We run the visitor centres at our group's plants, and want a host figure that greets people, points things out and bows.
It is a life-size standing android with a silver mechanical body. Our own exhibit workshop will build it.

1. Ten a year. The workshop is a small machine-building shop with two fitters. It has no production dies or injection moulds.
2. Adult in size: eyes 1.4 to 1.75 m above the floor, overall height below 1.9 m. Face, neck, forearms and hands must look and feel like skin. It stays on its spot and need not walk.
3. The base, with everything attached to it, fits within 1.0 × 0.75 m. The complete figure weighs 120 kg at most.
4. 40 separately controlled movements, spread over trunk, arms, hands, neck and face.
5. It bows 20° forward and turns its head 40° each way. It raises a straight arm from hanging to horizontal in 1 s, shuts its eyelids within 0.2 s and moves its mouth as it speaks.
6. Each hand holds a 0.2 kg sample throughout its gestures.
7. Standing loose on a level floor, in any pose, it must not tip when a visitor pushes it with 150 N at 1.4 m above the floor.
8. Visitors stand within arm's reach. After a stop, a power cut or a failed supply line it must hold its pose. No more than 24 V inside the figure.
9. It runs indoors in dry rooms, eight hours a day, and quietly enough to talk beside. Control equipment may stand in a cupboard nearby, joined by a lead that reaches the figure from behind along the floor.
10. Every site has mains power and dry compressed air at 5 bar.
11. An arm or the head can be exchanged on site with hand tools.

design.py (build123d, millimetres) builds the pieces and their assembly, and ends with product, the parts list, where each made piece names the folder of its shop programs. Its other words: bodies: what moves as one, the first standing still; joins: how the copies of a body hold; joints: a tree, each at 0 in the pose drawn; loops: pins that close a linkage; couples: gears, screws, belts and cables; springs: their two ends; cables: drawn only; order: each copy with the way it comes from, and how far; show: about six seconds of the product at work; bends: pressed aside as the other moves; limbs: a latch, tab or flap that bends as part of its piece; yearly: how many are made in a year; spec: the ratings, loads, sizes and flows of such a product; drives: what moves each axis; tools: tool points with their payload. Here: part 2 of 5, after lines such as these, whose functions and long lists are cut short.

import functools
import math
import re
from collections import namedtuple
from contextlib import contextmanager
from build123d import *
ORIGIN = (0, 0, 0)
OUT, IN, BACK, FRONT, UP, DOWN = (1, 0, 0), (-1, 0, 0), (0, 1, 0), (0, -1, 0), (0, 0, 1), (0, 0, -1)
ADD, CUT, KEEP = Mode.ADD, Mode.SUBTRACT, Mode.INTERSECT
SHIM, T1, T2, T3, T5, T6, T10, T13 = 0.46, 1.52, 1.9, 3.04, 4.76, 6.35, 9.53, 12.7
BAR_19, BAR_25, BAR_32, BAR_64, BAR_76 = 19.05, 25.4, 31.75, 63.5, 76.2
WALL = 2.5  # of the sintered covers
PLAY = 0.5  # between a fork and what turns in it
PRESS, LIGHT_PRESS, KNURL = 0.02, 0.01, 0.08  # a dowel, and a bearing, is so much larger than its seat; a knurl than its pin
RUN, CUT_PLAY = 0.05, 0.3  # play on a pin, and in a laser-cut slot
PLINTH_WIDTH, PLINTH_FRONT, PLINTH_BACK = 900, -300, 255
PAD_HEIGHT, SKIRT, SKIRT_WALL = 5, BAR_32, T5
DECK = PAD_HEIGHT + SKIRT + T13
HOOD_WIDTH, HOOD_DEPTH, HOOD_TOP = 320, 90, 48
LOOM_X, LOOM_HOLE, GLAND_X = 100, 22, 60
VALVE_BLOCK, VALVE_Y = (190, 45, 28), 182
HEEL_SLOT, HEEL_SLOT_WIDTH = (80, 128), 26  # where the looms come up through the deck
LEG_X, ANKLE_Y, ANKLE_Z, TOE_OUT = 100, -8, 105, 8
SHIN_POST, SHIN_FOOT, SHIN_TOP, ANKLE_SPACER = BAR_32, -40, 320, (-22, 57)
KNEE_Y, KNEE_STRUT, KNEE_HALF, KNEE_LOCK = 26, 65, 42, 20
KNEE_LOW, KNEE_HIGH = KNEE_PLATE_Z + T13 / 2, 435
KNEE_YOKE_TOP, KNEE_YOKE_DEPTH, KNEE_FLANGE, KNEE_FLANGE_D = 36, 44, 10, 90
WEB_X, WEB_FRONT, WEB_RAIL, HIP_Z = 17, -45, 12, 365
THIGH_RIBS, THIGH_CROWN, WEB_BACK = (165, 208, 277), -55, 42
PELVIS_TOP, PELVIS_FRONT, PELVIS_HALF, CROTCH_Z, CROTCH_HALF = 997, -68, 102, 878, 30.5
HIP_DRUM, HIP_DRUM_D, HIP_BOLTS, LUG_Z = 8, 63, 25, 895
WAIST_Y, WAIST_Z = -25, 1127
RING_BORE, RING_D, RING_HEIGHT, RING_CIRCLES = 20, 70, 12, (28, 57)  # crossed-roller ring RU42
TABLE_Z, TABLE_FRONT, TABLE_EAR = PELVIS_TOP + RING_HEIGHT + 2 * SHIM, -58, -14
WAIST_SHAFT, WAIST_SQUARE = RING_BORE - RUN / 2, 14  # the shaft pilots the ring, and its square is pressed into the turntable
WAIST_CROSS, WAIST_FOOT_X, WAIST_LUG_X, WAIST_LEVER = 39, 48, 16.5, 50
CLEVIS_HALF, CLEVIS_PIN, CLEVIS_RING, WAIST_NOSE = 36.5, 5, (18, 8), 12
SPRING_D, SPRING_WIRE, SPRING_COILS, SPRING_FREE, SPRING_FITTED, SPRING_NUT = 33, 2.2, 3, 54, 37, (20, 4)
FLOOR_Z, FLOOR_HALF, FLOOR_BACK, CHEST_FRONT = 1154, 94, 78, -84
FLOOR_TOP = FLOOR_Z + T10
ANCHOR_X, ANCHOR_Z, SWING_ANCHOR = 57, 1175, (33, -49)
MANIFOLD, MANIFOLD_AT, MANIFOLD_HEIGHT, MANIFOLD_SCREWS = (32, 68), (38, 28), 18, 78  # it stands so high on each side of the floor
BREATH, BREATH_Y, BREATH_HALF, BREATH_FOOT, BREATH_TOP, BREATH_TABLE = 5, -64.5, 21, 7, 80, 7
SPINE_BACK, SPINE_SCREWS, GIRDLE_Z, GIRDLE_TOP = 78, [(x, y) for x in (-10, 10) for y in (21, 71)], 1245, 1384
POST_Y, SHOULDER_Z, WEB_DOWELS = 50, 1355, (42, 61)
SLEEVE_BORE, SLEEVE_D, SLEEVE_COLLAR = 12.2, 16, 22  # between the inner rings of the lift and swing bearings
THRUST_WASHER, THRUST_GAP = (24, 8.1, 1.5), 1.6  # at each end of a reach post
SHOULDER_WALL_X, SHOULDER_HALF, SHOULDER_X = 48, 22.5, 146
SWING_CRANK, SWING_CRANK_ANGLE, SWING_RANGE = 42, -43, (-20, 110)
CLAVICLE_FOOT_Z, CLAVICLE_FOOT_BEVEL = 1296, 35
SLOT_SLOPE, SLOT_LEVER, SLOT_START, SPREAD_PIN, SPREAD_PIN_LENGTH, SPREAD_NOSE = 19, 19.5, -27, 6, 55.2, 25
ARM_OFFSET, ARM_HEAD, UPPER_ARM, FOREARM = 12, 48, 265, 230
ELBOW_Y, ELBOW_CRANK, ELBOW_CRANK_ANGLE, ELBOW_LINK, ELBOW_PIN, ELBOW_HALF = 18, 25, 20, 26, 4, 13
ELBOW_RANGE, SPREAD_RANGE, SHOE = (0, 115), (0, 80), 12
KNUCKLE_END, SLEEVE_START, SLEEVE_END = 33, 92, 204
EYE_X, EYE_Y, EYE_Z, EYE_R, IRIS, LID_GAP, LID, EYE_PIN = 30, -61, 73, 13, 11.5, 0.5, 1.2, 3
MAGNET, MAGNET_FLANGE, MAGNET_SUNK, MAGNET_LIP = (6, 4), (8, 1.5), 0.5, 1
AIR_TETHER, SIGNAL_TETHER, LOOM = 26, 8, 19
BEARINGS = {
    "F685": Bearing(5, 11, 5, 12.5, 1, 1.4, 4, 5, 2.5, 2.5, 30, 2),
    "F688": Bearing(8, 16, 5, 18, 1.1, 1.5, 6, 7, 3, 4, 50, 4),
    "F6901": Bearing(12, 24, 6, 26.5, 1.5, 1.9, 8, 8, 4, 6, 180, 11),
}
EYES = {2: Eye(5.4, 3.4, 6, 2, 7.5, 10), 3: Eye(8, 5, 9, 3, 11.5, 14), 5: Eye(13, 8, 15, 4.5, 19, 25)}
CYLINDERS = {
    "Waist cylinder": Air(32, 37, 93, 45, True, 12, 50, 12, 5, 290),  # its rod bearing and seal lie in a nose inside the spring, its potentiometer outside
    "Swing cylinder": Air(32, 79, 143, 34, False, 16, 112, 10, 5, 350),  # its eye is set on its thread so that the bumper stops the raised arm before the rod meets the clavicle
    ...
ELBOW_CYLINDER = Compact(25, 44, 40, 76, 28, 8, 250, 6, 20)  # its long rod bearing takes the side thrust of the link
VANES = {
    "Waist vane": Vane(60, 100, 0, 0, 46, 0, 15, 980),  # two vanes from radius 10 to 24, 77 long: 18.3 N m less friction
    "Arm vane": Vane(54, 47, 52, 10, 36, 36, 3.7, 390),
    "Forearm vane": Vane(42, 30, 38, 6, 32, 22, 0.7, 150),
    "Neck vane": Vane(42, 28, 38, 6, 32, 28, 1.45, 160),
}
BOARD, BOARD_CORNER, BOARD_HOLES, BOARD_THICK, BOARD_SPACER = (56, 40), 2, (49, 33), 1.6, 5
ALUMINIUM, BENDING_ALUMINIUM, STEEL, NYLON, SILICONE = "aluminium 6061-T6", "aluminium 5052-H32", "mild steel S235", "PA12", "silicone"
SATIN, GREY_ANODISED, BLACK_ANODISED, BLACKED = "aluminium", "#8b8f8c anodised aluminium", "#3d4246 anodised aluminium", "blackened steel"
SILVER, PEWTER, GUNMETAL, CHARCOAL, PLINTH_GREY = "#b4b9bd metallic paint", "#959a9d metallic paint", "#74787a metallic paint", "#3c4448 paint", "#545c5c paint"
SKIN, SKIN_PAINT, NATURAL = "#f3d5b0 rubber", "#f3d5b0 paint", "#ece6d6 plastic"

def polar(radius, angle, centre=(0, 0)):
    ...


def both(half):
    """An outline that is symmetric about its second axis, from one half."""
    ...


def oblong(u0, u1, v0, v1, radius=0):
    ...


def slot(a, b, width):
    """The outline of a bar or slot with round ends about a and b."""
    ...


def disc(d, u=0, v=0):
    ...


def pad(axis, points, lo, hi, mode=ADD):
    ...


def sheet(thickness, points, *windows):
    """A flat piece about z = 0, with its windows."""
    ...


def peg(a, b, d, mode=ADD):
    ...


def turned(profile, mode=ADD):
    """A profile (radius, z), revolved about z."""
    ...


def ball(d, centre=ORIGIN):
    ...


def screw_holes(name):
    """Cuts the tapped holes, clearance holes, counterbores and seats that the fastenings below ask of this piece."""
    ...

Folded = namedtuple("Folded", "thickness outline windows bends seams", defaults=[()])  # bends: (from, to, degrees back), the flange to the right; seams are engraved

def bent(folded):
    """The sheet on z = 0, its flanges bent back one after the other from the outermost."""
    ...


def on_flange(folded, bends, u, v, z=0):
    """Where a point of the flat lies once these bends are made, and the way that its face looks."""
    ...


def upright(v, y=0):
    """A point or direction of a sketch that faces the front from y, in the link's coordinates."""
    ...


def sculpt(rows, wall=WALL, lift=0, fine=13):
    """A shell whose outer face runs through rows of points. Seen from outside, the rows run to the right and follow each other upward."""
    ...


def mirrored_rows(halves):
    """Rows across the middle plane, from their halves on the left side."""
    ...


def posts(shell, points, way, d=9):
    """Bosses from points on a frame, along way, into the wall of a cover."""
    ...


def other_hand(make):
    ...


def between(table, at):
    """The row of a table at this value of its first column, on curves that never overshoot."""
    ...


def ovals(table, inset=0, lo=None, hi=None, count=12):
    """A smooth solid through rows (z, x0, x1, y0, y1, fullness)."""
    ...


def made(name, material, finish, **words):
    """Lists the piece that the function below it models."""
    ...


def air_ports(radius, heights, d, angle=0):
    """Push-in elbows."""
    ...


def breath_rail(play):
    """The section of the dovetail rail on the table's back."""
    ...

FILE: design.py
def make_breath_cylinder_body():
    front, room = CHEST_FRONT + BREATH_TABLE + PLAY - BREATH_Y, BREATH_TOP - 15
    with BuildPart() as part:
        pad("y", both([(BREATH_HALF, 0), (BREATH_HALF, BREATH_FOOT), (10, BREATH_FOOT), (10, BREATH_TOP)]), front, 8)
        air_ports(8, (room - 16, room + 5), 6, 90)
        pad("z", breath_rail(RUN), 0, BREATH_TOP, CUT)
        turned([(0, BREATH_TOP), (3 + RUN, BREATH_TOP), (3 + RUN, room), (6, room), (6, room - 6 - BREATH), (0, room - 6 - BREATH)], CUT)
        screw_holes("Breath cylinder body")
    return part.part


def make_breath_cylinder_table():
    face, piston = CHEST_FRONT - BREATH_Y, BREATH_TOP - 15 - BREATH
    with BuildPart() as part:
        pad("z", oblong(-BREATH_HALF, BREATH_HALF, face, face + BREATH_TABLE), 6, BREATH_TOP + 8)
        pad("z", breath_rail(0), 6, BREATH_TOP + 8)
        pad("z", oblong(-10, 10, face, 6), BREATH_TOP + 1, BREATH_TOP + 8)
        pad("z", oblong(-4, 4, face, face + 3), 0, BREATH_TOP + 8, CUT)  # for the heads of the keel's screws
        turned([(0, BREATH_TOP + 2), (3, BREATH_TOP + 2), (3, piston), (6 - RUN, piston), (6 - RUN, piston - 6), (0, piston - 6)])
        screw_holes("Breath cylinder table")
    return part.part


def make_pull_cylinder_body():  # x is the way that it draws the skin, z leads from the skin into the head
    (length, across), axis = PULL_BODY, PULL_DEPTH + PULL_BODY[1] / 2
    with BuildPart() as part:
        pad("z", oblong(-length / 2, length / 2, -across / 2, across / 2), PULL_DEPTH, PULL_DEPTH + across)
        peg((0, 0, axis), (0, 0, PULL_DEPTH + across + 3), 3)
        peg((1.5 - length / 2, 0, axis), (4.5 - length / 2 + PULL_STROKE, 0, axis), PULL_BORE, CUT)
        peg((0, 0, axis), (length, 0, axis), 3 + 2 * RUN, CUT)
    return part.part


def make_pull_cylinder_rod():
    end, axis, table = PULL_BODY[0] / 2 + 0.2, PULL_DEPTH + PULL_BODY[1] / 2, PULL_DEPTH - RUN
    piston = 1.5 - PULL_BODY[0] / 2
    with BuildPart() as part:
        pad("y", [(-5, table - 1.5), (end + 1.5, table - 1.5), (end + 1.5, axis + 2.5), (end, axis + 2.5), (end, table), (-5, table)], -4.2, 4.2)
        peg((0, 0, PULL_BOSS + 0.2), (0, 0, table), MAGNET[0] + 2)
        peg(ORIGIN, (0, 0, MAGNET[1] - MAGNET_SUNK), MAGNET[0] + 0.1, CUT)  # the cup draws the magnet along by its rim
        peg((piston, 0, axis), (end + 1, 0, axis), 3)
        peg((piston, 0, axis), (piston + 3, 0, axis), PULL_BORE - 2 * RUN)
    return part.part


def make_eye_servo_case(side):
    with BuildPart() as part:
        pad("z", oblong(-4, 4, -4, 16, 1), -9, 5)
        pad("y", oblong(*sorted((-25 * side, 0)), -3, 3, 1), 14, 16)
        peg((0, 0, 0), (0, 0, 5), 3 + 2 * RUN, CUT)
        peg((0, 0, -2), (0, 0, 0), 5, CUT)
        screw_holes(f"{'Left' if side > 0 else 'Right'} eye servo case")
    return part.part


def make_eye_servo_horn():
    with BuildPart() as part:
        turned([(0, -1.95), (2.4, -1.95), (2.4, -0.05), (1.5, -0.05), (1.5, 6), (0, 6)])
        pad("z", [(-2, -9), (2, -9), (2, 2, 2), (-2, 2, 2)], 5.4, 7)
    return part.part


def make_eye_camera():
    with BuildPart() as part:
        add(ball(2 * EYE_R + 0.2))
        pad("y", disc(IRIS), -EYE_R - 1, 2.6 - EYE_R, KEEP)
    return part.part


def make_loudspeaker():
    with BuildPart() as part:
        pad("z", oblong(-18, 18, -18, 18, 4), 0, 2)
        turned([(0, 1), (15, 1), (9, 8), (9, 13), (0, 13)])
        turned([(0, 0), (14, 0), (4, 4), (0, 4)], CUT)
        screw_holes("Loudspeaker")
    return part.part


def make_tube_manifold():
    (wide, long), top = MANIFOLD, T10 + MANIFOLD_HEIGHT
    with BuildPart() as part:
        pad("z", oblong(-wide / 2, wide / 2, -long / 2, long / 2, 3), -MANIFOLD_HEIGHT, top)
        pad("z", slot((0, -MANIFOLD_SCREWS / 2), (0, MANIFOLD_SCREWS / 2), 10), T10, T10 + 4)
        for y, pitch, rows, count, tube in ((-14.5, (7, 7), 5, 4, 3.2), (13, (5.5, 5), 4, 5, 1.8)):  # push-in ports
            with Locations((0, y, top)), GridLocations(*pitch, count, rows):
                Hole(tube / 2, 8)
        pad("z", oblong(-13, 13, 25, 31), top - 6, top, CUT)  # the socket for the leads
        screw_holes("Tube manifold")
    return part.part


def make_blocking_valves():
    wide, deep, high = VALVE_BLOCK
    with BuildPart() as part:
        pad("z", oblong(-wide / 2, wide / 2, -deep / 2, deep / 2, 1), -high, 0)
        for s in (1, -1):  # push-in ports
            with Locations(Plane((0, s * deep / 2, -high / 2), OUT, (0, s, 0))), GridLocations(9.5, 12, 19, 2):
                Hole(1.6, 8)
        screw_holes("Blocking valves")
    return part.part


def make_tether_socket():
    with BuildPart() as part:
        pad("y", oblong(-125, 125, -SKIRT / 2, SKIRT / 2, 2), 0, 45)
        for s, d in ((1, SIGNAL_TETHER), (-1, AIR_TETHER)):
            peg((s * GLAND_X, 44, 0), (s * GLAND_X, HOOD_DEPTH - 2, 0), d + 4)
            peg((s * GLAND_X, HOOD_DEPTH - 12, 0), (s * GLAND_X, HOOD_DEPTH, 0), d + 0.5, CUT)
            peg((s * LOOM_X, 0, 0), (s * LOOM_X, 20, 0), LOOM_HOLE, CUT)
        screw_holes("Tether socket")
    return part.part

# ================================================================ plinth and legs


@made("Deck", STEEL, PLINTH_GREY)
def make_deck():
    with BuildPart() as part:
        sheet(T13, oblong(-PLINTH_WIDTH / 2, PLINTH_WIDTH / 2, PLINTH_FRONT, PLINTH_BACK, 4), *(slot(*((x, y) for y in HEEL_SLOT), HEEL_SLOT_WIDTH) for x in (-LOOM_X, LOOM_X)))
        screw_holes("Deck")
    return part.part


def skirt(name, length):
    with BuildPart() as part:
        pad("x", oblong(-SKIRT / 2, SKIRT / 2, -SKIRT / 2, SKIRT / 2), -length / 2, length / 2)
        inside = SKIRT / 2 - SKIRT_WALL
        pad("x", oblong(-inside, inside, -inside, inside), -length / 2, length / 2, CUT)
        pad("z", both([(length / 2 - SKIRT - 1, -SKIRT / 2 - 1), (length / 2 + 1, SKIRT / 2 + 1)]), -SKIRT, SKIRT, KEEP)
        screw_holes(name)
    return part.part


@made("Front skirt", STEEL, PLINTH_GREY)
def make_front_skirt():
    return skirt("Front skirt", PLINTH_WIDTH)


@made("Rear skirt", STEEL, PLINTH_GREY)
def make_rear_skirt():
    return skirt("Rear skirt", PLINTH_WIDTH)


@made("Side skirt", STEEL, PLINTH_GREY)
def make_side_skirt():
    return skirt("Side skirt", PLINTH_BACK - PLINTH_FRONT)


@made("Tether hood", NYLON, CHARCOAL)
def make_tether_hood():
    half, socket_top = HOOD_WIDTH / 2, PAD_HEIGHT + SKIRT
    with BuildPart() as part:
        pad("z", oblong(-half, half, 1, HOOD_DEPTH, 44), PAD_HEIGHT, HOOD_TOP)
        fillet(part.edges().group_by(Axis.Z)[-1], 5)
        pad("z", oblong(WALL - half, half - WALL, 1 + WALL, HOOD_DEPTH - WALL, 42), 0, HOOD_TOP - 3, CUT)
        pad("y", oblong(-126, 126, 0, socket_top + 0.5), 0, 12, CUT)
        for x in (-GLAND_X, GLAND_X):
            pad("y", [(x - 16, 0), (x + 16, 0), (x + 16, socket_top, 16), (x - 16, socket_top, 16)], 70, HOOD_DEPTH + 1, CUT)
        pad("z", oblong(-60, 60, 18, 30, 3), socket_top, HOOD_TOP - 2)
        screw_holes("Tether hood")
    return part.part


SOLE = both([(14, -148, 14), (31, -125, 30), (31, -85, 40), (26, -30, 60), (27, 40, 30), (20, 68, 16)])
SOLE_BOLTS = [(-14, -100), (14, -100), (0, -62), (0, 50)]


@made("Foot sole", STEEL, BLACKED)
def make_foot_sole():
    with BuildPart() as part:
        sheet(T10, SOLE)
        screw_holes("Foot sole")
    return part.part


@made("Ankle cheek", STEEL, "zinc steel")
def make_ankle_cheek():
    pivot = ANKLE_Z - DECK
    with BuildPart() as part:
        sheet(T6, [(-32, T10), (34, T10), (34, T10 + 10, 6), (16, pivot - 8, 20), (16, pivot + 15, 15), (-28, pivot + 9, 7), (-28, pivot - 6, 6), (-17, pivot - 20, 10), (-32, T10 + 10, 6)])
        screw_holes("Ankle cheek")
    return part.part


INSTEP = [(-140, -12, 12, -5, 5, 2.2), (-132, -24, 24, -12, 12, 2.4), (-115, -31, 31, -17, 17, 2.6), (-90, -29, 29, -19, 19, 2.6), (-65, -19, 19, -20, 20, 2.6), (-40, -13, 13, -22, 22, 2.6)]
TOE_LINE, INSTEP_SCREWS = -108, (-84, -48)


@made("Foot cover", NYLON, GUNMETAL)
def make_foot_cover():
    lying = Rot(-90, 0, 0)
    with BuildPart() as part:
        add(lying * ovals(INSTEP))
        add(lying * ovals(INSTEP, WALL, lo=-134, hi=-39), mode=CUT)
        add(lying * ovals(INSTEP, -1, TOE_LINE, TOE_LINE + 1.2, 2).cut(ovals(INSTEP, 0.8, TOE_LINE - 1, TOE_LINE + 2, 2)), mode=CUT)
        pad("z", slot((0, -150), (0, TOE_LINE - 4), 2.5), 0, 30, CUT)  # the cleft beside the big toe lies in the middle
        pad("z", oblong(-40, 40, -160, 0), -50, 0.5, CUT)
        for y in INSTEP_SCREWS:
            peg((0, y, 0), (0, y, between(INSTEP, y)[3] - 1.5), 10)
        screw_holes("Foot cover")
    return part.part


@made("Shin post", STEEL, BLACKED)
def make_shin_post():
    with BuildPart() as part:
        pad("z", oblong(-SHIN_POST / 2, SHIN_POST / 2, -SHIN_POST / 2, SHIN_POST / 2), SHIN_FOOT, SHIN_TOP)
        screw_holes("Shin post")
    return part.part


SHIN_WINDOWS = [[(25, 105, 1), (32, 105, 1), (47, 225, 1.5), (27, 250, 1.5)], [(39, 305, 1.5), (58, 305, 1.5), (54, 268, 1.5)]]
SHIN_TRUSS = Folded(
    T2,
    both([(28, 24, 3), (57, 236, 30), (68, SHIN_TOP + T10, 3)]),
    [[(s * u, v, r) for u, v, r in window] for window in SHIN_WINDOWS for s in (1, -1)],
    [((18, 0), (18, 100), 55), ((-18, 100), (-18, 0), 55)],
    [((s * 22, 320), (s * 58, 252)) for s in (1, -1)],
)
SHIN_SCREWS = both([(0, 303), (10, 293), (9, 227), (0, 215), (10, 205), (0, 164), (8, 154), (8, 134), (8, 114), (8, 72), (8, 52)])


def shin_wing(u, z):
    """A point inside the outer wing of the shin truss, and the way out of it."""
    at, out = on_flange(SHIN_TRUSS, [0], u, z)
    return upright(at, -SHIN_POST / 2), upright(out)


@made("Shin truss", BENDING_ALUMINIUM, GREY_ANODISED)
def make_shin_truss():
    with BuildPart() as part:
        add(bent(SHIN_TRUSS))
        screw_holes("Shin truss")
    return part.part


@made("Shin strip", ALUMINIUM, SATIN)
def make_shin_strip():
    with BuildPart() as part:
        sheet(T3, both([(9, 20, 2), (15, 45, 20), (16.5, SHIN_TOP + 20, 1.5)]))
        screw_holes("Shin strip")
    return part.part


@made("Shin rib", ALUMINIUM, SATIN)
def make_shin_rib():
    a, b = (shin_wing(u, 0)[0] for u in (22, 53))
    clear = SHIN_POST / 2 + 0.3
    with BuildPart() as part:
        sheet(T6, both([(0, SHIN_POST / 2), (clear, SHIN_POST / 2), (clear, a.Y), (a.X, a.Y), (b.X, b.Y), (b.X - 8, 26, 4)]))
        screw_holes("Shin rib")
    return part.part


@made("Shin head", ALUMINIUM, SATIN)
def make_shin_head():
    a, b = (shin_wing(u, 0)[0] for u in (21, 67))
    with BuildPart() as part:
        sheet(T10, both([(14, -SHIN_POST / 2), (a.X, a.Y), (b.X, b.Y), (b.X - 2, KNEE_Y + 8, 3), (8, KNEE_Y + 43, 3)]))
        screw_holes("Shin head")
    return part.part


CALF = [
    [(-47, 22, 215), (-44, 42, 235), (-28, 62, 252), (0, 70, 258)],
    [(-56, 14, 280), (-53, 46, 285), (-33, 76, 292), (0, 86, 295)],
    [(-59, 16, 335), (-55, 50, 335), (-34, 82, 335), (0, 92, 335)],
    [(-52, 26, 392), (-50, 54, 382), (-34, 80, 374), (0, 89, 370)],
]
CALF_POSTS = [(0, SHIN_POST / 2, 270), (0, SHIN_POST / 2, 294)]


@made("Calf cover", NYLON, GUNMETAL)
def make_calf_cover():
    shell = sculpt([[*((-x, y, z) for x, y, z in row), *row[-2::-1]] for row in CALF])
    with BuildPart() as part:
        add(shell)
        posts(shell, CALF_POSTS, BACK, 13)
        screw_holes("Calf cover")
    return part.part


@made("Knee plate", ALUMINIUM, SATIN)
def make_knee_plate():
    with BuildPart() as part:
        sheet(T13, both([(7, -42, 2), (KNEE_HALF, -KNEE_LOCK / 2 - 8), (KNEE_HALF, KNEE_LOCK / 2 + 8), (7, 42, 2)]))
        screw_holes("Knee plate")
    return part.part


@made("Knee link", ALUMINIUM, SATIN)
def make_knee_link():
    high = KNEE_HIGH - KNEE_LOW
    with BuildPart() as part:
        sheet(T5, [(-11, -11, 11), (KNEE_LOCK + 8, -9, 8), (KNEE_LOCK + 8, high + 9, 8), (-11, high + 11, 11), (-7, high / 2, 30)])
        screw_holes("Knee link")
    return part.part


@made("Knee yoke", ALUMINIUM, SATIN)
def make_knee_yoke():
    under = KNEE_YOKE_TOP - 13
    with BuildPart() as part:
        pad("y", both([(0, under), (KNEE_HALF - 11, under), (KNEE_HALF - 11, -9), (KNEE_HALF, -9), (KNEE_HALF, KNEE_YOKE_TOP)]), 24 - KNEE_YOKE_DEPTH, 24)
        screw_holes("Knee yoke")
    return part.part


KNEE_CAP = [(-34, -9, 9, -53, -44, 2.6), (-29, -14, 14, -56, -42, 3), (-12, -21, 21, -61, -40, 3.2), (8, -28, 28, -65, -38, 3.4), (22, -29, 29, -66, -38, 3.4)]


@made("Knee cap", NYLON, PEWTER)
def make_knee_cap():
    face = 24 - KNEE_YOKE_DEPTH
    with BuildPart() as part:
        add(ovals(KNEE_CAP))
        pad("x", [(-70, 5), (-48, 21), (-30, 21), (-30, 30), (-70, 30)], -40, 40, CUT)
        add(ovals(KNEE_CAP, 4, lo=-24, hi=4), mode=CUT)
        pad("x", oblong(-46.5, -30, -40, 4), -40, 40, CUT)
        pad("y", both([(19, 12), (25, 25, 2), (25, KNEE_YOKE_TOP - 1, 1)]), -44, -41)
        for x in (-15, 15):
            peg((x, -42, KNEE_YOKE_TOP - 7), (x, face, KNEE_YOKE_TOP - 7), 10)
        screw_holes("Knee cap")
    return part.part


@made("Knee flange", ALUMINIUM, SATIN)
def make_knee_flange():
    r = KNEE_FLANGE_D / 2
    with BuildPart() as part:
        turned([(8, 0), (r - 2, 0), (r, 2), (r, KNEE_FLANGE - 1), (r - 1, KNEE_FLANGE), (8, KNEE_FLANGE)])
        screw_holes("Knee flange")
    return part.part


@made("Thigh web", ALUMINIUM, SATIN)
def make_thigh_web():
    foot, rail = KNEE_YOKE_TOP + KNEE_FLANGE, WEB_FRONT + WEB_RAIL
    windows = [oblong(rail, 12, 80, 177, 6), oblong(rail, 16, 197, 290, 6)]
    with BuildPart() as part:
        sheet(T10, [(WEB_FRONT, foot), (30, foot), (WEB_BACK, 300, 50), (WEB_BACK, HIP_Z + 45, 30), (10, HIP_Z + 62, 10), (WEB_FRONT, HIP_Z + 62)], *windows)
        screw_holes("Thigh web")
    return part.part


@made("Thigh plate", ALUMINIUM, SATIN)
def make_thigh_plate():
    with BuildPart() as part:
        sheet(T3, both([(25, 56, 2), (29, 76), (36, 78, 1), (40, 112, 3), (31, 122), (31, 305, 3)]), *(disc(3.5, x, 88) for x in (-30, 30)))
        screw_holes("Thigh plate")
    return part.part


THIGH_COVER = Folded(
    T1,
    [(-22, 92), (-20, 92), (20, 82), (22, 82), (36, 118), (39, 118), (68, 150, 3), (68, 326, 3), (39, 332), (36, 332), (22, 326), (20, 326), (-20, 304), (-22, 304), (-36, 296), (-39, 296), (-68, 286, 3), (-68, 152, 3), (-39, 124), (-36, 124)],
    [],
    [((37.5, 0), (37.5, 100), 45), ((-37.5, 100), (-37.5, 0), 45), ((21, 0), (21, 100), 22), ((-21, 100), (-21, 0), 22)],
)


def thigh_facet(u, z):
    """A point inside the outermost facet of the thigh cover, and the way out of it."""
    at, out = on_flange(THIGH_COVER, [0, 2] if u > 0 else [1, 3], u, z)
    return upright(at, THIGH_CROWN), upright(out)


@made("Left thigh cover", BENDING_ALUMINIUM, SATIN)
def make_left_thigh_cover():
    with BuildPart() as part:
        add(bent(THIGH_COVER))
        screw_holes("Left thigh cover")
    return part.part


@made("Right thigh cover", BENDING_ALUMINIUM, SATIN)
def make_right_thigh_cover():
    return other_hand(make_left_thigh_cover)


@made("Thigh rib", ALUMINIUM, SATIN)
def make_thigh_rib():
    a, b = (thigh_facet(u, 0)[0] for u in (56, 67))
    with BuildPart() as part:
        sheet(T10, both([(a.X - 1, WEB_FRONT + WEB_RAIL), (a.X, a.Y), (b.X, b.Y), (b.X - 2, b.Y + 3)]))
        screw_holes("Thigh rib")
    return part.part


INNER_THIGH = [
    [(-56, 26, 60), (-56, 4, 60), (-54, -18, 60), (-46, -44, 60), (-22, -60, 60)],
    [(-62, 32, 150), (-64, 6, 150), (-61, -22, 150), (-50, -48, 150), (-22, -62, 150)],
    [(-68, 38, 235), (-72, 8, 235), (-67, -24, 235), (-52, -51, 235), (-22, -63, 235)],
    [(-68, 40, 315), (-72, 8, 315), (-67, -24, 315), (-52, -51, 315), (-22, -63, 315)],
]
INNER_THIGH_SIDE = [(-8, 66, 2), (8, 70, 3), (32, 200, 80), (32, 290, 12), (0, 300, 20), (-45, 300, 10), (-62, 303, 2), (-62, 236, 14), (-46, 222, 20), (-30, 204, 25), (-22, 160, 60)]
INNER_THIGH_VENTS = [[(-50, 284, 2), (-50, 258, 2), (-31, 288, 2)], [(-48, 247, 2), (-40, 232, 2), (-12, 284, 2), (-22, 288, 2)], [(-34, 226, 2), (-24, 214, 2), (-8, 256, 2), (-10, 270, 2)]]
SIDE_POSTS = [(0, 187), (27, 255)]


@made("Left inner thigh cover", NYLON, GUNMETAL)
def make_left_inner_thigh_cover():
    shell = sculpt(INNER_THIGH)
    with BuildPart() as part:
        add(shell)
        pad("x", INNER_THIGH_SIDE, -90, -26, KEEP)
        for vent in INNER_THIGH_VENTS:
            pad("x", vent, -90, 0, CUT)
        posts(shell, [(-WEB_X - T10 / 2, y, z) for y, z in SIDE_POSTS], IN, 12)
        screw_holes("Left inner thigh cover")
    return part.part


@made("Right inner thigh cover", NYLON, GUNMETAL)
def make_right_inner_thigh_cover():
    return other_hand(make_left_inner_thigh_cover)


OUTER_THIGH = [
    [(45, -14, 50), (45, 6, 58), (38, 32, 78), (12, 48, 96), (-20, 46, 104)],
    [(53, -24, 150), (54, 6, 150), (46, 40, 160), (14, 62, 170), (-28, 58, 175)],
    [(56, -26, 260), (59, 8, 260), (50, 48, 260), (14, 74, 260), (-34, 68, 260)],
    [(47, -22, 385), (52, 8, 400), (45, 48, 385), (14, 74, 355), (-32, 68, 330)],
]


@made("Left outer thigh cover", NYLON, GUNMETAL)
def make_left_outer_thigh_cover():
    shell = sculpt(OUTER_THIGH)
    with BuildPart() as part:
        add(shell)
        posts(shell, [(WEB_X + T10 / 2, y, z) for y, z in SIDE_POSTS], OUT, 12)
        screw_holes("Left outer thigh cover")
    return part.part


@made("Right outer thigh cover", NYLON, GUNMETAL)
def make_right_outer_thigh_cover():
    return other_hand(make_left_outer_thigh_cover)


@made("Hip spacer", ALUMINIUM, SATIN)
def make_hip_spacer():
    half = WEB_X - T10 / 2
    with BuildPart() as part:
        pad("x", oblong(WEB_FRONT, WEB_FRONT + BAR_76, HIP_Z - 16, HIP_Z - 16 + BAR_76), -half, half)
        screw_holes("Hip spacer")
    return part.part


@made("Hip front plate", ALUMINIUM, SATIN)
def make_hip_front_plate():
    with BuildPart() as part:
        sheet(T3, [(-22, 330, 2), (10, 338), (35, 346, 4), (33, 372, 10), (11, 428, 5), (-11, 430, 5), (-21, 420, 4)], disc(3.5, -16, 380))
        screw_holes("Hip front plate")
    return part.part


HIP_COVER = [[(x, y + lean, z) for x, y in ((-56, -49), (-30, -60), (-5, -64), (15, -61), (36, -52))] for z, lean in ((296, -3), (340, -2), (392, 4))]
HIP_COVER_EDGE = [(-51, 310, 1), (-28, 306, 3), (-19, 316, 10), (8, 329, 20), (27, 348, 8), (20, 376, 10), (1, 385, 6), (-21, 350, 60)]
HIP_COVER_POSTS = [(6, WEB_FRONT - T3, 344), (-6, WEB_FRONT - T3, 341)]


@made("Left hip cover", NYLON, GUNMETAL)
def make_left_hip_cover():
    shell = sculpt(HIP_COVER)
    with BuildPart() as part:
        add(shell)
        pad("y", HIP_COVER_EDGE, -80, -40, KEEP)
        posts(shell, HIP_COVER_POSTS, FRONT, 8)
        screw_holes("Left hip cover")
    return part.part


@made("Right hip cover", NYLON, GUNMETAL)
def make_right_hip_cover():
    return other_hand(make_left_hip_cover)


# ================================================================ pelvis and waist

HIP_BLOCK_X = CROTCH_HALF + T6 + HIP_DRUM


@made("Hip block", ALUMINIUM, SATIN)
def make_hip_block():
    with BuildPart() as part:
        pad("z", oblong(-BAR_76 / 2, BAR_76 / 2, -BAR_64 / 2, BAR_64 / 2), 0, LEG_X - WEB_X - T10 / 2 - HIP_BLOCK_X)
        screw_holes("Hip block")
    return part.part


@made("Hip drum", ALUMINIUM, SATIN)
def make_hip_drum():
    r = HIP_DRUM_D / 2
    with BuildPart() as part:
        turned([(12, 0), (r - 1, 0), (r, 1), (r, HIP_DRUM - 1), (r - 1, HIP_DRUM), (12, HIP_DRUM)])
        screw_holes("Hip drum")
    return part.part


@made("Hip inner plate", ALUMINIUM, SATIN)
def make_hip_inner_plate():
    with BuildPart() as part:
        sheet(T3, [(43, 853, 2), (50, 853, 2), (76, 902, 6), (75, 951, 2), (43, 951, 2)], disc(17, 62, 934))
        screw_holes("Hip inner plate")
    return part.part


@made("Pelvis side", ALUMINIUM, SATIN)
def make_pelvis_side():
    with BuildPart() as part:
        sheet(T6, [(PELVIS_FRONT, CROTCH_Z + 6), (PELVIS_FRONT + 14, CROTCH_Z - 8, 4), (10, CROTCH_Z - 8, 20), (34, 930, 20), (34, PELVIS_TOP - T10), (PELVIS_FRONT, PELVIS_TOP - T10)])
        screw_holes("Pelvis side")
    return part.part


CROTCH_LUG = 15


@made("Crotch lug", ALUMINIUM, SATIN)
def make_crotch_lug():
    with BuildPart() as part:
        pad("x", oblong(-T13 / 2, T13 / 2, -BAR_19 / 2, BAR_19 / 2), -CROTCH_LUG, 0)
        screw_holes("Crotch lug")
    return part.part


CROTCH_COVER = Folded(T2, both([(28, -19, 2), (30, 0), (30, 65, 4)]), [], [((-30, 0), (30, 0), 45)])


@made("Crotch cover", BENDING_ALUMINIUM, SATIN)
def make_crotch_cover():
    with BuildPart() as part:
        add(bent(CROTCH_COVER))
        screw_holes("Crotch cover")
    return part.part


@made("Pelvis plate", ALUMINIUM, SATIN)
def make_pelvis_plate():
    with BuildPart() as part:
        sheet(T10, both([(PELVIS_HALF, PELVIS_FRONT, 1), (PELVIS_HALF, 22, 8), (45, 36, 20)]), disc(RING_BORE + 4, 0, WAIST_Y))
        screw_holes("Pelvis plate")
    return part.part


@made("Pelvis gusset", ALUMINIUM, SATIN)
def make_pelvis_gusset():
    with BuildPart() as part:
        sheet(T3, [(29, 948, 1), (42, 948, 3), (56, 972, 20), (99, 988, 2), (99, PELVIS_TOP + 1, 1), (29, PELVIS_TOP + 1, 1)])
        screw_holes("Pelvis gusset")
    return part.part


HIP_WING = [
    [(108, -70, 990), (128, -52, 968), (142, -17, 958), (138, 22, 966), (118, 56, 990)],
    [(94, -77, 1010), (120, -56, 1008), (136, -17, 1004), (132, 24, 1006), (108, 58, 1016)],
    [(80, -82, 1034), (102, -60, 1050), (116, -18, 1070), (114, 20, 1064), (96, 54, 1044)],
]
WING_VENTS = [((-40, 1014), (-18, 1030)), ((-24, 1008), (-2, 1024))]
WING_POSTS = [(PELVIS_HALF, -36, PELVIS_TOP - T10 / 2), (PELVIS_HALF, 4, PELVIS_TOP - T10 / 2)]


@made("Left hip wing", NYLON, PEWTER)
def make_left_hip_wing():
    shell = sculpt(HIP_WING)
    with BuildPart() as part:
        add(shell)
        for vent in WING_VENTS:
            pad("x", slot(*vent, 7), 100, 160, CUT)
        posts(shell, WING_POSTS, OUT, 13)
        screw_holes("Left hip wing")
    return part.part


@made("Right hip wing", NYLON, PEWTER)
def make_right_hip_wing():
    return other_hand(make_left_hip_wing)


def shim(name, outside, inside):
    """The two races of the slewing ring are equally high: a shim on each keeps the other from rubbing."""
    with BuildPart() as part:
        sheet(SHIM, disc(outside), disc(inside))
        screw_holes(name)
    return part.part


@made("Outer shim", "stainless steel 304", "stainless steel")
def make_outer_shim():
    return shim("Outer shim", RING_D, 46)


@made("Inner shim", "stainless steel 304", "stainless steel")
def make_inner_shim():
    return shim("Inner shim", 37, RING_BORE + PLAY)


@made("Turntable", ALUMINIUM, SATIN)
def make_turntable():
    half = (WAIST_SQUARE - PRESS) / 2
    with BuildPart() as part:
        sheet(T10, both([(WAIST_FOOT_X + 8, TABLE_FRONT), (WAIST_FOOT_X + 2, TABLE_EAR, 3), (76, TABLE_EAR, 1), (76, 2, 4), (30, 14, 20)]), disc(WAIST_SQUARE - PLAY, 0, WAIST_Y))
        screw_holes("Turntable")
        pad("z", oblong(-half, half, WAIST_Y - half, WAIST_Y + half), -T10, T10, CUT)  # broached
    return part.part


@made("Belt cover", NYLON, SILVER)
def make_belt_cover():
    top = TABLE_Z + T10
    with BuildPart() as part:
        pad("y", both([(37, PELVIS_TOP + 1.5), (37, PELVIS_TOP + 4), (12, top + 3, 2)]), PELVIS_FRONT - 7, PELVIS_FRONT - 4)
        pad("z", oblong(-11, 11, PELVIS_FRONT - 5, TABLE_FRONT + 14, 2), top, top + 2.8)
        screw_holes("Belt cover")
    return part.part


def fork(half, cheek, radius, crotch, base, corner=0, end=None):
    """The two cheeks of a fork about x, with round ends, on a bridge from crotch to base."""
    way = math.copysign(1, base)
    pad("y", both([(0, crotch), (half + PLAY, crotch, corner), (half + PLAY, -way * radius), (half + PLAY + cheek, -way * radius), (half + PLAY + cheek, base)]), -radius, radius)
    pad("x", [(-radius, base), (-radius, -way * radius, end or radius), (radius, -way * radius, end or radius), (radius, base)], -60, 60, KEEP)


@made("Waist yoke", ALUMINIUM, GREY_ANODISED)
def make_waist_yoke():
    foot, outer = TABLE_Z + T10 - WAIST_Z, WAIST_CROSS / 2 + PLAY + T10
    with BuildPart() as part:
        fork(WAIST_CROSS / 2, T10, 15, -33, -42, 5, 12)
        pad("y", both([(39.5, foot), (39.5, foot + 7), (10, foot + 7, 8), (10, -62, 10), (outer, -42), (outer, -41)]), -15, 15)
        screw_holes("Waist yoke")
    return part.part


def cross_block(name, across, thick):
    half, corner = across / 2, across / 5
    with BuildPart() as part:
        pad("z", both([(half - corner, -half), (half, corner - half), (half, half - corner), (half - corner, half)]), -thick / 2, thick / 2)
        screw_holes(name)
    return part.part


@made("Waist cross", "steel C45", BLACKED)
def make_waist_cross():
    return cross_block("Waist cross", WAIST_CROSS, 18)


@made("Chest yoke", ALUMINIUM, GREY_ANODISED)
def make_chest_yoke():
    with BuildPart() as part:
        fork(WAIST_CROSS / 2, T10, 15, 18, FLOOR_Z - WAIST_Z)
        screw_holes("Chest yoke")
    return part.part

@made("Rib clevis", ALUMINIUM, GREY_ANODISED)
def make_rib_clevis():  # its outer ears are chamfered for the rods' collars
    top, middle, ear = FLOOR_Z - WAIST_Z, CLEVIS_RING[1] / 2 + RUN, WAIST_LUG_X + EYES[CLEVIS_PIN].length + RUN
    with BuildPart() as part:
        pad("y", both([(middle, 13, 3.3), (middle, -7), (WAIST_LUG_X, -7), (WAIST_LUG_X, 13, 3.3), (ear, 13, 3.3), (ear, -5.5), (CLEVIS_HALF - 2.5, -5.5), (CLEVIS_HALF, -3.5), (CLEVIS_HALF, 8, 3.3), (43, 12), (43, top)]), -8, 8)
        pad("x", [(-8, top), (-8, -7, 6), (8, -7, 6), (8, top)], -50, 50, KEEP)
        screw_holes("Rib clevis")
    return part.part


@made("Waist spring", "spring steel", "#3f9fd8 paint")
def make_waist_spring():
    with BuildPart() as part:
        turned(oblong(SPRING_D / 2 - SPRING_WIRE, SPRING_D / 2, 0, SPRING_FITTED))
    return part.part


@made("Belly bracket", ALUMINIUM, SATIN)
def make_belly_bracket():
    with BuildPart() as part:
        sheet(T5, [(55, TABLE_Z, 2), (77, TABLE_Z, 2), (79, 1060, 30), (98, 1125, 5), (78, 1129, 6), (58, 1066, 30)])
        screw_holes("Belly bracket")
    return part.part


BELLY_BAND = [
    [(46, -103, 1062), (64, -93, 1096), (88, -68, 1112), (108, -36, 1128), (115, -6, 1134), (114, 22, 1132)],
    [(42, -104, 1063), (59, -95, 1106), (87, -70, 1129), (110, -37, 1145), (117, -6, 1153), (116, 23, 1148)],
    [(38, -104, 1064), (54, -96, 1116), (85, -71, 1146), (110, -38, 1162), (118, -6, 1172), (117, 23, 1164)],
]
BELLY_POSTS, BELLY_SCREWS = [(106, TABLE_EAR + T6 / 2, z) for z in (1141, 1150)], [(73, 1081), (78, 1099), (84, 1117)]


@made("Belly arm", ALUMINIUM, SATIN)
def make_belly_arm():
    end = BELLY_POSTS[0][0]
    with BuildPart() as part:
        sheet(T6, [(66, 1075, 3), (79, 1075, 3), (96, 1125, 20), (end, 1135), (end, 1155), (97, 1155, 3), (78, 1122, 20)])
        screw_holes("Belly arm")
    return part.part


@made("Left belly band", NYLON, GUNMETAL)
def make_left_belly_band():
    shell = sculpt(BELLY_BAND)
    with BuildPart() as part:
        add(shell)
        posts(shell, BELLY_POSTS, OUT, 8.5)
        screw_holes("Left belly band")
    return part.part


@made("Right belly band", NYLON, GUNMETAL)
def make_right_belly_band():
    return other_hand(make_left_belly_band)

# ================================================================ chest and shoulders

CARRIER = Folded(
    T3,
    both([(56, 1166, 5), (88, 1215, 20), (88, 1325, 2), (50, 1318), (20, 1318), (20, 1362, 6)]),
    [disc(28, 0, 1290)],
    [((24, 0), (24, 100), 20), ((-24, 100), (-24, 0), 20)],
)
SPEAKER_Z, BUCKLE_Z, RIB_SPACER = 1290, 1152, 15


def on_carrier(u, z, lift=0):
    """A point on the back of the chest carrier's left wing, or lift in front of it, and the way that the wing looks."""
    at, out = on_flange(CARRIER, [0], u, z, lift)
    return upright(at, CHEST_FRONT), upright(out)


@made("Chest carrier", BENDING_ALUMINIUM, SATIN)
def make_chest_carrier():
    with BuildPart() as part:
        add(bent(CARRIER))
        screw_holes("Chest carrier")
    return part.part


@made("Chest floor", ALUMINIUM, SATIN)
def make_chest_floor():
    nose, (x, y), (u, v) = CHEST_FRONT - T3, MANIFOLD_AT, (size / 2 + CUT_PLAY for size in MANIFOLD)
    edge = both([(6, CHEST_FRONT), (7, nose), (24, nose), (68, -68), (71, -44, 10), (71, 2, 8), (FLOOR_HALF, 8, 1), (FLOOR_HALF, 34, 1), (70, FLOOR_BACK, 20)])
    with BuildPart() as part:
        sheet(T10, edge, *(oblong(s * x - u, s * x + u, y - v, y + v, 3) for s in (1, -1)))
        screw_holes("Chest floor")
    return part.part


@made("Spine column", ALUMINIUM, SATIN)
def make_spine_column():  # the thrust of the six shoulder cylinders closes through it
    with BuildPart() as part:
        pad("z", oblong(-BAR_32 / 2, BAR_32 / 2, -BAR_64, 0), 0, GIRDLE_Z - FLOOR_TOP)
        screw_holes("Spine column")
    return part.part


@made("Anchor bar", ALUMINIUM, SATIN)
def make_anchor_bar():
    with BuildPart() as part:
        pad("y", oblong(-T13 / 2, T13 / 2, 0, BAR_19), -34, 70)
        screw_holes("Anchor bar")
    return part.part


@made("Swing anchor", ALUMINIUM, SATIN)
def make_swing_anchor():
    with BuildPart() as part:
        pad("x", oblong(-T13 / 2, T13 / 2, 0, BAR_19), -SWING_ANCHOR[0], SWING_ANCHOR[0])
        screw_holes("Swing anchor")
    return part.part


@made("Side rib", ALUMINIUM, SATIN)
def make_side_rib():
    with BuildPart() as part:
        sheet(T3, [(9, FLOOR_Z, 2), (33, FLOOR_Z, 2), (31, 1236, 6), (15, 1240, 6), (12, 1219, 5), (1.5, 1213, 4), (1.5, 1204, 4), (11, 1199, 5)])
        screw_holes("Side rib")
    return part.part


@made("Buckle plate", ALUMINIUM, GREY_ANODISED)
def make_buckle_plate():
    with BuildPart() as part:
        sheet(T3, both([(38, 1141, 2), (38, 1150, 2), (26, 1154), (26, 1165, 2)]))
        screw_holes("Buckle plate")
    return part.part


@made("Buckle disc", ALUMINIUM, GREY_ANODISED)
def make_buckle_disc():
    with BuildPart() as part:
        turned([(0, 0), (13, 0), (13, 9), (12, 10), (0, 10)])
        screw_holes("Buckle disc")
    return part.part


RIB_PLATE = Folded(T2, [(20, 1168, 1), (30, 1170), (73, 1197), (75, 1197), (98, 1212, 2), (98, 1240, 2), (73, 1240), (20, 1230, 1)], [], [((74, 0), (74, 100), 38)])
RIB_SCREWS = [(31, 1191), (66, 1211)]


@made("Left rib plate", BENDING_ALUMINIUM, SATIN)
def make_left_rib_plate():
    with BuildPart() as part:
        add(bent(RIB_PLATE))
        screw_holes("Left rib plate")
    return part.part


@made("Right rib plate", BENDING_ALUMINIUM, SATIN)
def make_right_rib_plate():
    return other_hand(make_left_rib_plate)


KEEL_POSTS = [(0, CHEST_FRONT - T3, 1190), (0, CHEST_FRONT - T3, 1225)]


@made("Keel cover", NYLON, SILVER)
def make_keel_cover():
    with BuildPart() as part:
        pad("z", both([(0, -113), (24, -103), (24, -100), (0, -110)]), 1165, 1255)
        pad("y", both([(0, 1169), (18, 1173, 2), (24, 1197, 10), (21, 1226, 4), (8, 1248, 2)]), -120, -90, KEEP)
        for x, y, z in KEEL_POSTS:
            peg((x, y, z), (x, -110.5, z), 9)
        screw_holes("Keel cover")
    return part.part


STERNUM_POSTS = [(0, CHEST_FRONT - T3, 1267), (0, CHEST_FRONT - T3, 1313)]


@made("Sternum panel", NYLON, "#5f6768 paint")
def make_sternum_panel():
    with BuildPart() as part:
        pad("y", both([(16, 1260, 8), (26, 1290, 10), (26, 1315), (7, 1315), (7, 1335, 2)]), -97, -95)
        for x, y, z in STERNUM_POSTS:
            peg((x, y, z), (x, -96, z), 9)
        screw_holes("Sternum panel")
    return part.part


BREAST = [
    [(x, y, z) for x, y in zip((2, 30, 60, 85, 103, 114), depths)]
    for z, depths in ((1214, (-113, -112, -103, -87, -64, -37)), (1245, (-120, -124, -118, -102, -78, -45)), (1280, (-115, -116, -108, -92, -69, -38)), (1324, (-101, -98, -90, -78, -59, -33)))
]
BREAST_EDGE = [(88, 1314, 12), (66, 1318, 10), (46, 1300, 25), (21, 1294, 12), (15, 1282, 20), (17, 1261, 15), (8, 1250, 3), (21, 1229, 20), (34, 1220, 8), (72, 1230, 80), (98, 1233, 16), (110, 1252, 20), (109, 1272, 30), (98, 1294, 60)]
BREAST_SLOT, BREAST_POSTS = ((101, 1264), (90, 1243), 7), [(38, 1256), (62, 1284)]


@made("Left breast plate", NYLON, SILVER)
def make_left_breast_plate():
    shell = sculpt(BREAST, 3)
    with BuildPart() as part:
        add(shell)
        pad("y", BREAST_EDGE, -140, -20, KEEP)
        pad("y", slot(*BREAST_SLOT), -140, -20, CUT)
        posts(shell, [on_carrier(u, z, T3)[0] for u, z in BREAST_POSTS], on_carrier(0, 0)[1])
        screw_holes("Left breast plate")
    return part.part


@made("Right breast plate", NYLON, SILVER)
def make_right_breast_plate():
    return other_hand(make_left_breast_plate)


BIB = mirrored_rows([[(x, y, z) for x, y in zip((0, 30, 60, 85), depths)] for z, depths in ((1312, (-106, -103, -93, -78)), (1345, (-102, -98, -86, -69)), (1375, (-91, -87, -75, -58)), (1398, (-76, -73, -63, -48)))])
BIB_EDGE = both([(24, 1394, 30), (42, 1394, 30), (68, 1386, 20), (80, 1370, 14), (78, 1352, 14), (61, 1338, 30), (50, 1323, 20), (28, 1316, 40), (5, 1316, 4), (7, 1341, 2)])
BIB_PAD = [(41, 1391, 25), (27, 1390, 5), (25, 1369, 30), (11, 1352, 20), (8, 1319, 3), (28, 1319, 40), (48, 1326, 18), (59, 1340, 30), (75, 1354, 12), (77, 1369, 12), (66, 1383, 18)]
BIB_POSTS = [(x, CHEST_FRONT - T3, 1350) for x in (-13, 13)]


@made("Bib", NYLON, PEWTER)
def make_bib():
    shell = sculpt(BIB, 3)
    with BuildPart() as part:
        add(shell)
        pad("y", BIB_EDGE, -130, -30, KEEP)
        posts(shell, BIB_POSTS, FRONT)
        screw_holes("Bib")
    return part.part


@made("Left bib pad", NYLON, SKIN_PAINT)
def make_left_bib_pad():
    with BuildPart() as part:
        add(sculpt(BIB, 1.5, lift=1.6))
        pad("y", BIB_PAD, -130, -30, KEEP)
    return part.part


@made("Right bib pad", NYLON, SKIN_PAINT)
def make_right_bib_pad():
    return other_hand(make_left_bib_pad)


RIB_BAND = [
    [(32, -111, 1157), (52, -106, 1158), (83, -91, 1174), (112, -52, 1188), (124, -6, 1197), (117, 42, 1204), (97, 74, 1206)],
    [(32, -111, 1159), (49, -108, 1165), (82, -93, 1186), (112, -55, 1203), (125, -7, 1221), (118, 41, 1224), (98, 74, 1219)],
    [(32, -111, 1162), (46, -109, 1173), (80, -95, 1198), (110, -58, 1218), (124, -8, 1245), (117, 40, 1244), (97, 74, 1232)],
]
BAND_POSTS, BAND_SCREWS = ([(FLOOR_HALF + T3, y, z) for y, z in spots] for spots in ([(23, 1231)], [(6, 1208.5), (16, 1210)]))


@made("Left rib band", NYLON, GUNMETAL)
def make_left_rib_band():
    shell = sculpt(RIB_BAND)
    with BuildPart() as part:
        add(shell)
        posts(shell, BAND_POSTS + BAND_SCREWS, OUT)
        screw_holes("Left rib band")
    return part.part


@made("Right rib band", NYLON, GUNMETAL)
def make_right_rib_band():
    return other_hand(make_left_rib_band)


BACK_ROWS = [
    [(0, 90, 1168), (35, 89, 1168), (62, 85, 1174), (80, 79, 1188)],
    [(0, 98, 1240), (38, 97, 1240), (68, 91, 1240), (90, 78, 1245)],
    [(0, 102, 1315), (40, 101, 1315), (72, 92, 1315), (96, 72, 1315)],
    [(0, 90, 1392), (32, 89, 1392), (58, 83, 1388), (78, 70, 1375)],
]
BACK_POSTS = [(x, SPINE_BACK, z) for x in (-11, 11) for z in (1186, 1218)]


@made("Back cover", NYLON, SILVER)
def make_back_cover():
    shell = sculpt([row[::-1] for row in mirrored_rows(BACK_ROWS)], 3)
    with BuildPart() as part:
        add(shell)
        posts(shell, BACK_POSTS, BACK, 13)
        screw_holes("Back cover")
    return part.part


@made("Junction board", "FR4", "green")
def make_junction_board():
    with BuildPart() as part:
        with BuildSketch():
            RectangleRounded(*BOARD, BOARD_CORNER)
            with GridLocations(*BOARD_HOLES, 2, 2):
                Circle(1.35, mode=CUT)
        extrude(amount=BOARD_THICK)
    return part.part


CLAVICLE_X = SHOULDER_WALL_X - BEARINGS["F6901"].proud
POST_X = CLAVICLE_X - BAR_25 / 2  # the lift pivot lies in the middle of the clavicle
GIRDLE_EARS = [(POST_X + 14, POST_Y - 13, 8), (POST_X + 14, POST_Y + 14, 12), (17, SPINE_BACK, 6)]


@made("Girdle floor", ALUMINIUM, SATIN)
def make_girdle_floor():
    with BuildPart() as part:
        sheet(T10, both([(9, -22, 2), (17, 20, 10), *GIRDLE_EARS]))
        screw_holes("Girdle floor")
    return part.part


@made("Girdle roof", ALUMINIUM, BLACK_ANODISED)
def make_girdle_roof():
    with BuildPart() as part:
        sheet(T10, both([(14, -10, 5), (18, 26, 8), *GIRDLE_EARS]))
        screw_holes("Girdle roof")
    return part.part


@made("Spine web", ALUMINIUM, SATIN)
def make_spine_web():
    with BuildPart() as part:
        sheet(T10, oblong(24, SPINE_BACK, GIRDLE_Z + T10, GIRDLE_TOP), oblong(38, 64, GIRDLE_Z + 34, GIRDLE_TOP - 24, 12))
        screw_holes("Spine web")
    return part.part


@made("Reach post", ALUMINIUM, SATIN)
def make_reach_post():
    with BuildPart() as part:
        pad("z", oblong(-BAR_32 / 2, BAR_32 / 2, -BAR_25 / 2, BAR_25 / 2), GIRDLE_Z + T10 + THRUST_GAP - SHOULDER_Z, GIRDLE_TOP - THRUST_GAP - SHOULDER_Z)
        screw_holes("Reach post")
    return part.part


@made("Bearing sleeve", "steel C45", BLACKED)
def make_bearing_sleeve():  # its collar keeps it in line until the screw is in
    b = BEARINGS["F6901"]
    half = BAR_25 / 2 - b.width + b.lip
    with BuildPart() as part:
        turned([(SLEEVE_BORE / 2, -half), (SLEEVE_D / 2, -half), (SLEEVE_D / 2, 1 - half), (SLEEVE_COLLAR / 2, 4 - half), (SLEEVE_COLLAR / 2, half - 4), (SLEEVE_D / 2, half - 1), (SLEEVE_D / 2, half), (SLEEVE_BORE / 2, half)])
    return part.part


CLAVICLE_BACK = POST_Y - BAR_25 / 2 - BEARINGS["F6901"].proud


@made("Clavicle", ALUMINIUM, BLACK_ANODISED)
def make_clavicle():
    low = CLAVICLE_FOOT_Z - SHOULDER_Z - 9
    y, z = polar(SWING_CRANK, 180 - SWING_CRANK_ANGLE - SWING_RANGE[0] + 4)
    nose = y + EYES[CYLINDERS["Swing cylinder"].screw].outside / 2  # the rod's eye meets it 4 degrees past the range, short of dead centre
    with BuildPart() as part:
        sheet(BAR_25, [(-15, -9, 15), (nose, -18, 10), (nose, z - 7, 3), (8, z - 7, 7), (8, low), (CLAVICLE_BACK, low), (CLAVICLE_BACK, 16), (-15, 16, 16)])
        screw_holes("Clavicle")
    return part.part


@made("Clavicle foot", ALUMINIUM, SATIN)
def make_clavicle_foot():
    with BuildPart() as part:
        pad("z", [(0, 8), (BAR_32, 8), (BAR_32, 32 + BAR_32 * math.tan(math.radians(CLAVICLE_FOOT_BEVEL))), (0, 32)], -T13 / 2, T13 / 2)  # its slanted end clears the reach post
        screw_holes("Clavicle foot")
    return part.part


TRAPEZIUS = [
    [(54, -36, 1402), (76, -40, 1399), (100, -40, 1397), (126, -34, 1398)],
    [(55, -24, 1413), (78, -26, 1412), (102, -26, 1408), (128, -22, 1404)],
    [(66, 2, 1423), (84, 2, 1421), (104, 2, 1416), (128, 2, 1407)],
    [(62, 40, 1414), (80, 40, 1412), (102, 40, 1407), (126, 36, 1400)],
]
TRAPEZIUS_EDGE = [(60, -34, 2), (80, -34, 20), (92, -39, 10), (120, -32, 12), (124, 0, 30), (116, 32, 14), (76, 36, 4), (87, 10, 20), (87, -21, 16), (60, -29, 2)]
TRAPEZIUS_PAD = [(80, -29, 3), (116, -26, 8), (120, 0, 25), (112, 24, 10), (90, 26, 5), (91, -8, 20)]
STRUT_SCREWS = [(CLAVICLE_X - BAR_25 / 2, y, SHOULDER_Z + 16) for y in (17.5, 24.5)]


@made("Left collar plate", NYLON, SILVER)
def make_left_collar_plate():
    top = SHOULDER_Z + 16
    with BuildPart() as part:
        add(sculpt(TRAPEZIUS, 5))
        pad("z", TRAPEZIUS_EDGE, 1380, 1440, KEEP)
        pad("y", [(27, top), (43, top), (43, 1395, 4), (93, 1405, 6), (93, 1414), (87, 1415), (87, 1409, 2), (37, 1400, 8), (37, top + 4, 1), (27, top + 4)], 13, 28.5)
        screw_holes("Left collar plate")
    return part.part


@made("Right collar plate", NYLON, SILVER)
def make_right_collar_plate():
    return other_hand(make_left_collar_plate)


@made("Left collar pad", NYLON, SKIN_PAINT)
def make_left_collar_pad():
    with BuildPart() as part:
        add(sculpt(TRAPEZIUS, 1.5, lift=1.6))
        pad("z", TRAPEZIUS_PAD, 1380, 1440, KEEP)
    return part.part


@made("Right collar pad", NYLON, SKIN_PAINT)
def make_right_collar_pad():
    return other_hand(make_left_collar_pad)


def shoulder_wall(name):
    """The two sides differ in the face that has the pivot's seat."""
    y, z = polar(SWING_CRANK, 180 - SWING_CRANK_ANGLE)
    with BuildPart() as part:
        sheet(T10, [(-SHOULDER_HALF, 24), (-SHOULDER_HALF, -22), (y - 7, -22, 5), (y - 7, z - 7, 7), (y + 7, z - 7, 6), (0, -22, 10), (SHOULDER_HALF, -22), (SHOULDER_HALF, 24)])
        screw_holes(name)
    return part.part


@made("Shoulder wall", STEEL, "zinc steel")
def make_shoulder_wall():
    return shoulder_wall("Shoulder wall")


@made("Right shoulder wall", STEEL, "zinc steel")
def make_right_shoulder_wall():
    return shoulder_wall("Right shoulder wall")


def on_slot(along, across=0):
    """A point of the shoulder plate, along its slot from the spot nearest the pivot."""
    return polar(along, -SLOT_SLOPE, polar(across - SLOT_LEVER, 90 - SLOT_SLOPE, (SHOULDER_X, SHOULDER_Z)))


def slot_travel(spread):
    return SLOT_LEVER * math.tan(math.radians(SLOT_START + spread))


@made("Shoulder plate", ALUMINIUM, SATIN)
def make_shoulder_plate():
    edge = [(SHOULDER_WALL_X, 1335, 2), (92, 1329, 4), (100, 1321, 4), (170, 1317, 7), (177, 1328, 6), (168, 1339, 20), (156, 1362, 20), (143, 1379, 8), (102, 1386, 6), (82, 1381, 20), (SHOULDER_WALL_X, 1379, 2)]
    guide = slot(on_slot(slot_travel(SPREAD_RANGE[0]) - 1), on_slot(slot_travel(SPREAD_RANGE[1]) + 1), SHOE + CUT_PLAY)
    with BuildPart() as part:
        sheet(T5, edge, guide, [(119, 1341, 2), (83, 1369, 2), (83, 1346, 2), (112, 1338, 2)])
        screw_holes("Shoulder plate")
    return part.part


@made("Shoulder tie", ALUMINIUM, GREY_ANODISED)
def make_shoulder_tie():
    with BuildPart() as part:
        pad("y", [(101, 1375.5), (132, 1367), (141, 1369), (141, 1381, 3), (105, 1393, 4), (101, 1390)], -SHOULDER_HALF, SHOULDER_HALF)
        screw_holes("Shoulder tie")
    return part.part


@made("Slot shoe", "phosphor bronze", "steel")
def make_slot_shoe():
    with BuildPart() as part:
        turned([(SPREAD_PIN / 2 + RUN / 4, 0), (SHOE / 2, 0), (SHOE / 2, 4.5), (SHOE / 2 - 0.5, 5), (SPREAD_PIN / 2 + RUN / 4, 5)])
    return part.part


# ================================================================ arms

FORK_ANGLE = SLOT_START - SLOT_SLOPE - 90
ARM_PLATE_Z = -ARM_HEAD - T10 - VANES["Arm vane"].length - VANES["Arm vane"].height
ELBOW_NOSE = UPPER_ARM + ARM_PLATE_Z - T10 - ELBOW_CYLINDER.length
SHELL_Z = -KNUCKLE_END - T10 - VANES["Forearm vane"].length - VANES["Forearm vane"].height


def elbow_crank(angle):
    return polar(ELBOW_CRANK, -90 - ELBOW_CRANK_ANGLE - angle)


def elbow_rod_height(angle):
    y, z = elbow_crank(angle)
    return z + math.sqrt(ELBOW_LINK**2 - (y + ELBOW_Y) ** 2)


@made("Arm fork", "aluminium 7075-T6", SATIN)
def make_arm_fork():
    prong = lambda along, across, radius=0: (*polar(across, FORK_ANGLE + 90, polar(along, FORK_ANGLE)), radius)
    with BuildPart() as part:
        sheet(T10, [prong(36, -7.5, 2), prong(36, 7.5, 2), prong(16, 7.5, 3), (-8, -ARM_HEAD), (34, -ARM_HEAD), (30, -30, 20), (5, 20, 10), prong(6, -7.5, 20)])
        pad("z", slot(prong(SLOT_LEVER - 1, 0)[:2], prong(40, 0)[:2], SPREAD_PIN + CUT_PLAY), -T10, T10, CUT)
        screw_holes("Arm fork")
    return part.part


@made("Arm head", ALUMINIUM, SATIN)
def make_arm_head():
    with BuildPart() as part:
        sheet(T10, [(-27, -27, 24), (27, -24, 12), (27, 24, 12), (-27, 27, 24)])
        screw_holes("Arm head")
    return part.part


CAP_ROWS = [(-70, ((38, -17), (43, -10), (45, 0))), (-44, ((30, -34), (45, -22), (51, 0))), (-20, ((17, -41), (41, -29), (51, 0))), (4, ((4, -42), (34, -32), (45, 0))), (26, ((5, -39), (26, -31), (34, 0))), (43, ((8, -36), (17, -28), (20, 0)))]
CAP_POSTS = [(ARM_OFFSET + 27, y, -ARM_HEAD - T10 / 2) for y in (-7, 7)]


@made("Shoulder cap", NYLON, SILVER)
def make_shoulder_cap():
    shell = sculpt([[*((x, y, z) for x, y in half), *((x, -y, z) for x, y in half[-2::-1])] for z, half in CAP_ROWS], 3)
    with BuildPart() as part:
        add(shell)
        pad("x", oblong(-SHOULDER_HALF - T5 - 3.5, SHOULDER_HALF + T5 + 3.5, 24, 60, 6), -10, 60, CUT)  # the shoulder plates pass here
        posts(shell, CAP_POSTS, OUT, 9.5)
        screw_holes("Shoulder cap")
    return part.part


@made("Arm plate", ALUMINIUM, SATIN)
def make_arm_plate():
    with BuildPart() as part:
        sheet(T10, disc(50))
        screw_holes("Arm plate")
    return part.part


@made("Elbow base", ALUMINIUM, SATIN)
def make_elbow_base():
    with BuildPart() as part:
        sheet(T6, both([(7, -27, 3), (27, -4, 3), (21, 6, 5), (21, 28, 3)]), disc(18))
        screw_holes("Elbow base")
    return part.part


@made("Elbow cheek", ALUMINIUM, SATIN)
def make_elbow_cheek():
    top = ELBOW_NOSE - T6
    with BuildPart() as part:
        sheet(T6, [(-12, -12, 12), (12, -12, 12), (10, top), (-22, top), (-22, top - 6, 3), (-12, top - 20, 10)], slot((-1, 20), (-2, top - 18), 9))
        screw_holes("Elbow cheek")
    return part.part


@made("Elbow link", "stainless steel 304", "stainless steel")
def make_elbow_link():
    with BuildPart() as part:
        edge = [(-4.5, 4.5, 4.5), (3, 4.5, 4), (7, 2.5, 4), (ELBOW_LINK - 7, 2.5, 4), (ELBOW_LINK - 3, 4.5, 4), (ELBOW_LINK + 4.5, 4.5, 4.5)]
        sheet(T6, [*((u, -v, r) for u, v, r in edge), *edge[::-1]])  # its waist clears the forearm plate
        screw_holes("Elbow link")
    return part.part


@made("Elbow knuckle", ALUMINIUM, SATIN)
def make_elbow_knuckle():
    with BuildPart() as part:
        sheet(T10, [(-18, -KNUCKLE_END), (15, -KNUCKLE_END), (9, 9, 9), (-9, 9, 9), (-9, -9, 10), (-19, -18, 5)])
        screw_holes("Elbow knuckle")
    return part.part


@made("Forearm plate", ALUMINIUM, SATIN)
def make_forearm_plate():
    with BuildPart() as part:
        sheet(T10, disc(41))
        screw_holes("Forearm plate")
    return part.part


SLEEVE = [(-SLEEVE_END, 22.2), (-180, 23), (-150, 26), (-118, 28.5), (-SLEEVE_START, 28.5)]  # z, radius
SLEEVE_SKIN, SHELL_WALL, WRIST_RING, CUFF = 2.2, 1.8, 12, [(-40, -124), (-10, -104, 60), (40, -89)]
